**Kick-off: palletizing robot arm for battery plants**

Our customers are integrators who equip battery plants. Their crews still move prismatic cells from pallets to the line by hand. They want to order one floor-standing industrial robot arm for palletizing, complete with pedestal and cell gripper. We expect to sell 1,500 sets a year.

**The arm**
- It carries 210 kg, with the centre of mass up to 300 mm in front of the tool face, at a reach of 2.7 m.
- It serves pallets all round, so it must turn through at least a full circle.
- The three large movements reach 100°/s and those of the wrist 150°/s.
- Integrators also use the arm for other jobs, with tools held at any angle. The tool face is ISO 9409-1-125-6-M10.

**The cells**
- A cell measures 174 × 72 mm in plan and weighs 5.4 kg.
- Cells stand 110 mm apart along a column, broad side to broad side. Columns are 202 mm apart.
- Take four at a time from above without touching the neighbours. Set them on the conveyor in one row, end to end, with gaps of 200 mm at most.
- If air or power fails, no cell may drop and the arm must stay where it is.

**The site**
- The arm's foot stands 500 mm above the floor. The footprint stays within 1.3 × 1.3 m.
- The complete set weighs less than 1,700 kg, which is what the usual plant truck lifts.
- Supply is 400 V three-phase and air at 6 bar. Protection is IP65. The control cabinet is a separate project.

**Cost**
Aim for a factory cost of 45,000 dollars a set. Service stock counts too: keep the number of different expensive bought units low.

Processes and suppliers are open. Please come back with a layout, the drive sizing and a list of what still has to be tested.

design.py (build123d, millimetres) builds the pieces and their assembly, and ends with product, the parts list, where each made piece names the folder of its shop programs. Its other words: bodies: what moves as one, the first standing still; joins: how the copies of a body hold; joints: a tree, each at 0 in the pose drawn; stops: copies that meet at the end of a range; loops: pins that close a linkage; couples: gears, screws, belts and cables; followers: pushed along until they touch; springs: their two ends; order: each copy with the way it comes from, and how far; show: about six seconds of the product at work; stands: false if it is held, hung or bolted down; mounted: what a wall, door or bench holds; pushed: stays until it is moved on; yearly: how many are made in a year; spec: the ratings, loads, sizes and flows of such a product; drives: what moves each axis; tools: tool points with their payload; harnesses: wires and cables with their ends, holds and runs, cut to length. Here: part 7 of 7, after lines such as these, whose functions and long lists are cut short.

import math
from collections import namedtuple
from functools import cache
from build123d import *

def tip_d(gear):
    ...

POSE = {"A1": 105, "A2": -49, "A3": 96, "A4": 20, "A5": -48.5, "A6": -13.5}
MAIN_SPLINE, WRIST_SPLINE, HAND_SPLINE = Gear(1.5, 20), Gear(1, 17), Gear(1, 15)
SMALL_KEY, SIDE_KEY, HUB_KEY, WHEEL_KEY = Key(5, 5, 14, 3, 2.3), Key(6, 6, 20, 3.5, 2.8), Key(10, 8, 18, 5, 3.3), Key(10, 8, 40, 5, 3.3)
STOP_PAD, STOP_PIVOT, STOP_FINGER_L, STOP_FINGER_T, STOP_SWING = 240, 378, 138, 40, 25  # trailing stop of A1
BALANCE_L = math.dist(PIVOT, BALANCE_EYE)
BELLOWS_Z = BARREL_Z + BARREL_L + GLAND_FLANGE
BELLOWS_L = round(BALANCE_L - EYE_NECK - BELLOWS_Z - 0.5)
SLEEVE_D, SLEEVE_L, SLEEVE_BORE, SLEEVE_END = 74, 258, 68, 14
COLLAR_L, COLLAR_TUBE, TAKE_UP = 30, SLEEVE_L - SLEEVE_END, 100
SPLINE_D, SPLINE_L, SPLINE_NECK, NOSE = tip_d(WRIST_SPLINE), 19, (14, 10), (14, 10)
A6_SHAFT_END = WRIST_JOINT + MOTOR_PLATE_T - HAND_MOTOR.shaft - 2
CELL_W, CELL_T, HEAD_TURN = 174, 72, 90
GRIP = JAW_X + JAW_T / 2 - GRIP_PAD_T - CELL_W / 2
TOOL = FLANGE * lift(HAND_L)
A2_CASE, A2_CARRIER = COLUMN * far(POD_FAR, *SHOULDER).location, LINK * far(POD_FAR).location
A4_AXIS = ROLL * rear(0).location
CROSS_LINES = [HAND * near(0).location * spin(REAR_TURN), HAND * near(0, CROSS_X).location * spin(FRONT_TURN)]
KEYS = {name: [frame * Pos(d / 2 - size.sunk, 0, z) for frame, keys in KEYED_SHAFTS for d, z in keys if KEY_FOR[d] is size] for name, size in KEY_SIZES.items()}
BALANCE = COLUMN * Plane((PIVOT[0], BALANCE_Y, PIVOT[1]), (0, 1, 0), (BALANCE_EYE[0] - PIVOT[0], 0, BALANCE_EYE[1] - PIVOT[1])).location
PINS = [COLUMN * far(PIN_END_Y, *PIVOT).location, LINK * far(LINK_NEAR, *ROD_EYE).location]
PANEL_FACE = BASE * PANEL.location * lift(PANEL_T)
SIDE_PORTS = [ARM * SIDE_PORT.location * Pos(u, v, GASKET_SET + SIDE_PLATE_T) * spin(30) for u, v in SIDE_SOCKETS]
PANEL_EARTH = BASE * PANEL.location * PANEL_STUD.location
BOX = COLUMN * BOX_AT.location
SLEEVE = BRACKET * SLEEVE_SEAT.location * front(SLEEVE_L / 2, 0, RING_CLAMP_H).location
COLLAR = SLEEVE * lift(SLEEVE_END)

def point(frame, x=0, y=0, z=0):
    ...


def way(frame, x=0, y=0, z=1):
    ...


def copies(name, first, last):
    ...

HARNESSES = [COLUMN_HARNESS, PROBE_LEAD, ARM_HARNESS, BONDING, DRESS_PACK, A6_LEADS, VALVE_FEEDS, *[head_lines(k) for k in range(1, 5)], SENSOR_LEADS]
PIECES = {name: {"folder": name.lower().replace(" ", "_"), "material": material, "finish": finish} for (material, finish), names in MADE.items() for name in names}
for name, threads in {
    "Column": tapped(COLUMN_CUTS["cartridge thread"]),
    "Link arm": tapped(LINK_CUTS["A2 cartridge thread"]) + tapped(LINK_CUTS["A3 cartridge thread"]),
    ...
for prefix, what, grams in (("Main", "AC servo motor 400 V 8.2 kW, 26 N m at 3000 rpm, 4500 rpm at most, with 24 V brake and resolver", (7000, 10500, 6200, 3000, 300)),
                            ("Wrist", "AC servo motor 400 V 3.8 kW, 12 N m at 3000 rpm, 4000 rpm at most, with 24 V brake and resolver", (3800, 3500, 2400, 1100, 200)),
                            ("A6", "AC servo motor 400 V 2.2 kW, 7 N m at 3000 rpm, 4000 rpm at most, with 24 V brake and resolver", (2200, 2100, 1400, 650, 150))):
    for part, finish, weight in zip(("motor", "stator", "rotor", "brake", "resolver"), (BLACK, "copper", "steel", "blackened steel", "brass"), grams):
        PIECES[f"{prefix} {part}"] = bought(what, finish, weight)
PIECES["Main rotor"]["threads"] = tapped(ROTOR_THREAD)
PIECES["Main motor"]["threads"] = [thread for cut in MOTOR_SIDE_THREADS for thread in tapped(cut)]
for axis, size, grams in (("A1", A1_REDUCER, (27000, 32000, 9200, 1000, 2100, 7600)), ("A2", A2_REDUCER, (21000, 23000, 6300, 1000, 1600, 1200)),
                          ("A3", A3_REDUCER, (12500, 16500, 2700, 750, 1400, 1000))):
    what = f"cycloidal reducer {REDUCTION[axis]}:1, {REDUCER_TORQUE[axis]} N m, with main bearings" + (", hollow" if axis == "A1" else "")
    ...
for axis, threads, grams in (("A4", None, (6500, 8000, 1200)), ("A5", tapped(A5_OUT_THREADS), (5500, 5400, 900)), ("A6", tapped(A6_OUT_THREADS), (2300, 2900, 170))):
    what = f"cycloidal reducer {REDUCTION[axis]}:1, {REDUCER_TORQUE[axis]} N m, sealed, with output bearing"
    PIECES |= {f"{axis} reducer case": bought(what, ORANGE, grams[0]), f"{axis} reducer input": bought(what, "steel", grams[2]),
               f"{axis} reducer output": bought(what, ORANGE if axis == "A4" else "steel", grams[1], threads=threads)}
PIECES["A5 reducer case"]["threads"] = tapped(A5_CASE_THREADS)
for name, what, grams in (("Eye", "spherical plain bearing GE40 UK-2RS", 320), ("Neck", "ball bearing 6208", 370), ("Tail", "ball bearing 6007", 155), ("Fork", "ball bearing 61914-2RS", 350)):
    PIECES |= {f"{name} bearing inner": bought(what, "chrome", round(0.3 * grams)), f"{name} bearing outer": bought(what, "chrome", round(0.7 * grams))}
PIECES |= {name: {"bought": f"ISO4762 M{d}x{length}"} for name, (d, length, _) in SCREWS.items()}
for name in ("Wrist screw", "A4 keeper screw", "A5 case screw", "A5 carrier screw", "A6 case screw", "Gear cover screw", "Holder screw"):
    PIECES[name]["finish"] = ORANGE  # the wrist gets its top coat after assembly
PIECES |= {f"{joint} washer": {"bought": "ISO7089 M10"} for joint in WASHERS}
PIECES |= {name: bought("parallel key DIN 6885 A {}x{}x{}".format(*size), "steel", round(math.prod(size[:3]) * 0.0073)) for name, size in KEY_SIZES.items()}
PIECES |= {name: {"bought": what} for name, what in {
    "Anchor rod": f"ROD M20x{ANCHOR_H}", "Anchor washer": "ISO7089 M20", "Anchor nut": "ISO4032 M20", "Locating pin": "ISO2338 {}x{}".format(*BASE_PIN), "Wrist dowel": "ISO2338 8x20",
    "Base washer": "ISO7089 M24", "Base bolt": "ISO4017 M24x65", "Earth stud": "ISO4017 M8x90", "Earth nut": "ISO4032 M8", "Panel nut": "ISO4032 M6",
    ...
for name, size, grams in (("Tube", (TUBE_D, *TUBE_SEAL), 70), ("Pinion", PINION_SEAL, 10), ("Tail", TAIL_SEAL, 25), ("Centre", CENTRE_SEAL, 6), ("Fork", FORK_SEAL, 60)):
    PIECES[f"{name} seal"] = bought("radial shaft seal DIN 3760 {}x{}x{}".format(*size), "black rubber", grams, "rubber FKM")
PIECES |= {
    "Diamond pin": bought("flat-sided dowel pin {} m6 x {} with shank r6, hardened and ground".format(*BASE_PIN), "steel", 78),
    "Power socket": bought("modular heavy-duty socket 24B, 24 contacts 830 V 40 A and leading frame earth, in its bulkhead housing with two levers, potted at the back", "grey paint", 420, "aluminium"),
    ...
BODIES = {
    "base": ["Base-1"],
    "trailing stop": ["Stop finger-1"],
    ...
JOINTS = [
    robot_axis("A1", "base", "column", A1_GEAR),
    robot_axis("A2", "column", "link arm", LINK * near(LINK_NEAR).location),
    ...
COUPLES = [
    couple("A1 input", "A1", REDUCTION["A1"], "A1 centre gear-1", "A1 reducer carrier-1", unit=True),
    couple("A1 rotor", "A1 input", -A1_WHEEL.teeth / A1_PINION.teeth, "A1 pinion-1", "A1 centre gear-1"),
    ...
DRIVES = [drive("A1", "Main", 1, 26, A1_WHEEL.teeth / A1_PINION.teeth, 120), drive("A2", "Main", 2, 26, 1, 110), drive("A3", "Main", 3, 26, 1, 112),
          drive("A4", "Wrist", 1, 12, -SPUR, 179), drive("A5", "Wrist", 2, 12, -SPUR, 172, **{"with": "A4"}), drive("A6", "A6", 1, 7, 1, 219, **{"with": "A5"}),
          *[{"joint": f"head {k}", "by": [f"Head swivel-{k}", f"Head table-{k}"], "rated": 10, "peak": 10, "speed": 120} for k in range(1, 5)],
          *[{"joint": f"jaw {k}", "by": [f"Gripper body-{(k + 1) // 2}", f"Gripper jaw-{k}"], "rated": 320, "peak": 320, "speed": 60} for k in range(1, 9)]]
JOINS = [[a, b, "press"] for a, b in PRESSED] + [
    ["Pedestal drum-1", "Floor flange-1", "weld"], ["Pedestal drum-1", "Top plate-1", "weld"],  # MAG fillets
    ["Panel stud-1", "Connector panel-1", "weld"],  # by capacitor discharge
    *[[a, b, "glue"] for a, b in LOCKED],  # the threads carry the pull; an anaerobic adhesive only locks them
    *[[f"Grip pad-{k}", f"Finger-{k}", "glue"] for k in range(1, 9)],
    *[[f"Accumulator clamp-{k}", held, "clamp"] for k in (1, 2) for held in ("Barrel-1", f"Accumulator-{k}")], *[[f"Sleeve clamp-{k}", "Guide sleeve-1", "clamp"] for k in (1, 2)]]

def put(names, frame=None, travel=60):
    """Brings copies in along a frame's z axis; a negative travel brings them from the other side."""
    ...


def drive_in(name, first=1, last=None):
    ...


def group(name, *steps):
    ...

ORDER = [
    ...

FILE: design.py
    group("socket plate", put("Socket plate-1"), put(copies("Feed-through", 1, 2), SIDE_PORTS[0], 25), put(copies("Feed-through nut", 1, 2), SIDE_PORTS[0], -25)),
    put("Socket gasket-1", SIDE_PORTS[0], 20), put("@socket plate", SIDE_PORTS[0], 20), drive_in("Socket plate screw"),
    group("panel", put("Connector panel-1"), *[put(name, PANEL_EARTH, 20) for name in ("Panel stud-1", *copies("Panel nut", 1, 2))],
          put([*copies("Power socket", 1, 2), *copies("Round socket", 1, 2), "Air fitting-1"], PANEL_FACE, 35),
          drive_in("Socket screw"), put(copies("Socket nut", 1, 3), PANEL_FACE, -30)),
    put("@panel", PANEL_FACE, 30), drive_in("Panel screw"),
    put("Lid gasket-1", BOX, 20), put(copies("Lid spacer", 1, 4), BOX, 20), put("Box lid-1", BOX, 20), drive_in("Lid screw"), put(["Shoulder cover-1", "Elbow cover-1"], A2_CASE, 10), drive_in("Link cover screw")]


def move(seconds, angles, heads=0, grip=0):
    axes = {axis: angle - POSE[axis] for axis, angle in zip(POSE, angles)}
    return {"move": axes | {f"head {k}": heads for k in range(1, 5)} | {f"jaw {k}": grip for k in range(1, 9)}, "seconds": seconds}


OVER_PALLET, AT_CELLS, LIFTED, AT_CONVEYOR = (25, -72, 88, 0, 74, 25), (25, -62, 92, 0, 60, 25), (25, -80, 85, 0, 85, 25), (120, -55, 80, 0, 65, -60)


product = {
    "name": "Six-axis robot, 210 kg at 2.7 m, with pedestal and cell gripper",
    "yearly": 1500,
    "pieces": PIECES,
    "bodies": BODIES,
    "joins": JOINS,
    "joints": JOINTS,
    "couples": COUPLES,
    "loops": [{"between": ["piston rod", "link arm"], "at": point(BALANCE, 0, 0, BALANCE_L), "axis": way(PINS[1])},
              {"between": ["A5 wheel", "hollow shaft"], "at": point(KEYS["Wheel key"][0], WHEEL_KEY.sunk), "axis": way(A4_AXIS)},
              {"between": ["side gear", "rear cross shaft"], "at": point(KEYS["Side gear key"][0], SIDE_KEY.sunk), "axis": way(CROSS_LINES[0])},
              {"between": ["A6 rotor", "centre shaft"], "at": point(A4_AXIS, tip_d(HAND_SPLINE) / 2, 0, A6_SHAFT_END - SPLINE_L / 2), "axis": way(A4_AXIS)}],
    "followers": [{"joint": "trailing stop", "between": ["Stop finger-1", "Column-1"], "pushed": True}],
    "stops": [{"joint": "trailing stop", "at": -STOP_SWING, "between": ["Stop finger-1", "Buffer-1"]}, {"joint": "trailing stop", "at": STOP_SWING, "between": ["Stop finger-1", "Buffer-2"]},
              *[{"joint": "take-up", "at": end, "between": ["Hose collar-1", "Guide sleeve-1"]} for end in (0, TAKE_UP)]],
    # The bellows only stretches with the rod; the counterbalance's spring is the gas in its accumulators
    "springs": [{"copy": "Bellows-1", "from": ["cylinder", point(BALANCE, 0, 0, BELLOWS_Z)], "to": ["piston rod", point(BALANCE, 0, 0, BELLOWS_Z + BELLOWS_L)]},
                {"copy": "Return spring-1", "from": ["forearm", point(SLEEVE, 0, 0, SLEEVE_L - SLEEVE_END)], "to": ["hose collar", point(COLLAR, 0, 0, COLLAR_L)]}],
    "drives": DRIVES,
    "tools": [{"on": "Tool flange-1", "at": point(TOOL), "payload_kg": 210}],  # the gripper's 80 kg are part of it
    "harnesses": HARNESSES,
    "order": ORDER,
    "show": [move(1.6, OVER_PALLET, HEAD_TURN), move(0.7, AT_CELLS, HEAD_TURN), move(0.4, AT_CELLS, HEAD_TURN, GRIP), move(0.8, LIFTED, HEAD_TURN, GRIP),
             move(1.5, AT_CONVEYOR, 0, GRIP), move(0.4, AT_CONVEYOR), move(1.2, POSE.values())],
    "stands": False,
    "mounted": ["Floor flange-1", *copies("Anchor rod", 1, 12)],
    "spec": {"grams": 1077000 + 360000 + 80000,
             "volts": 400, "ip": 65, "mates": [["Tool flange-1", "PCD 125"]], "loads": [{"in": "Barrel-1", "bar": 245}]}}
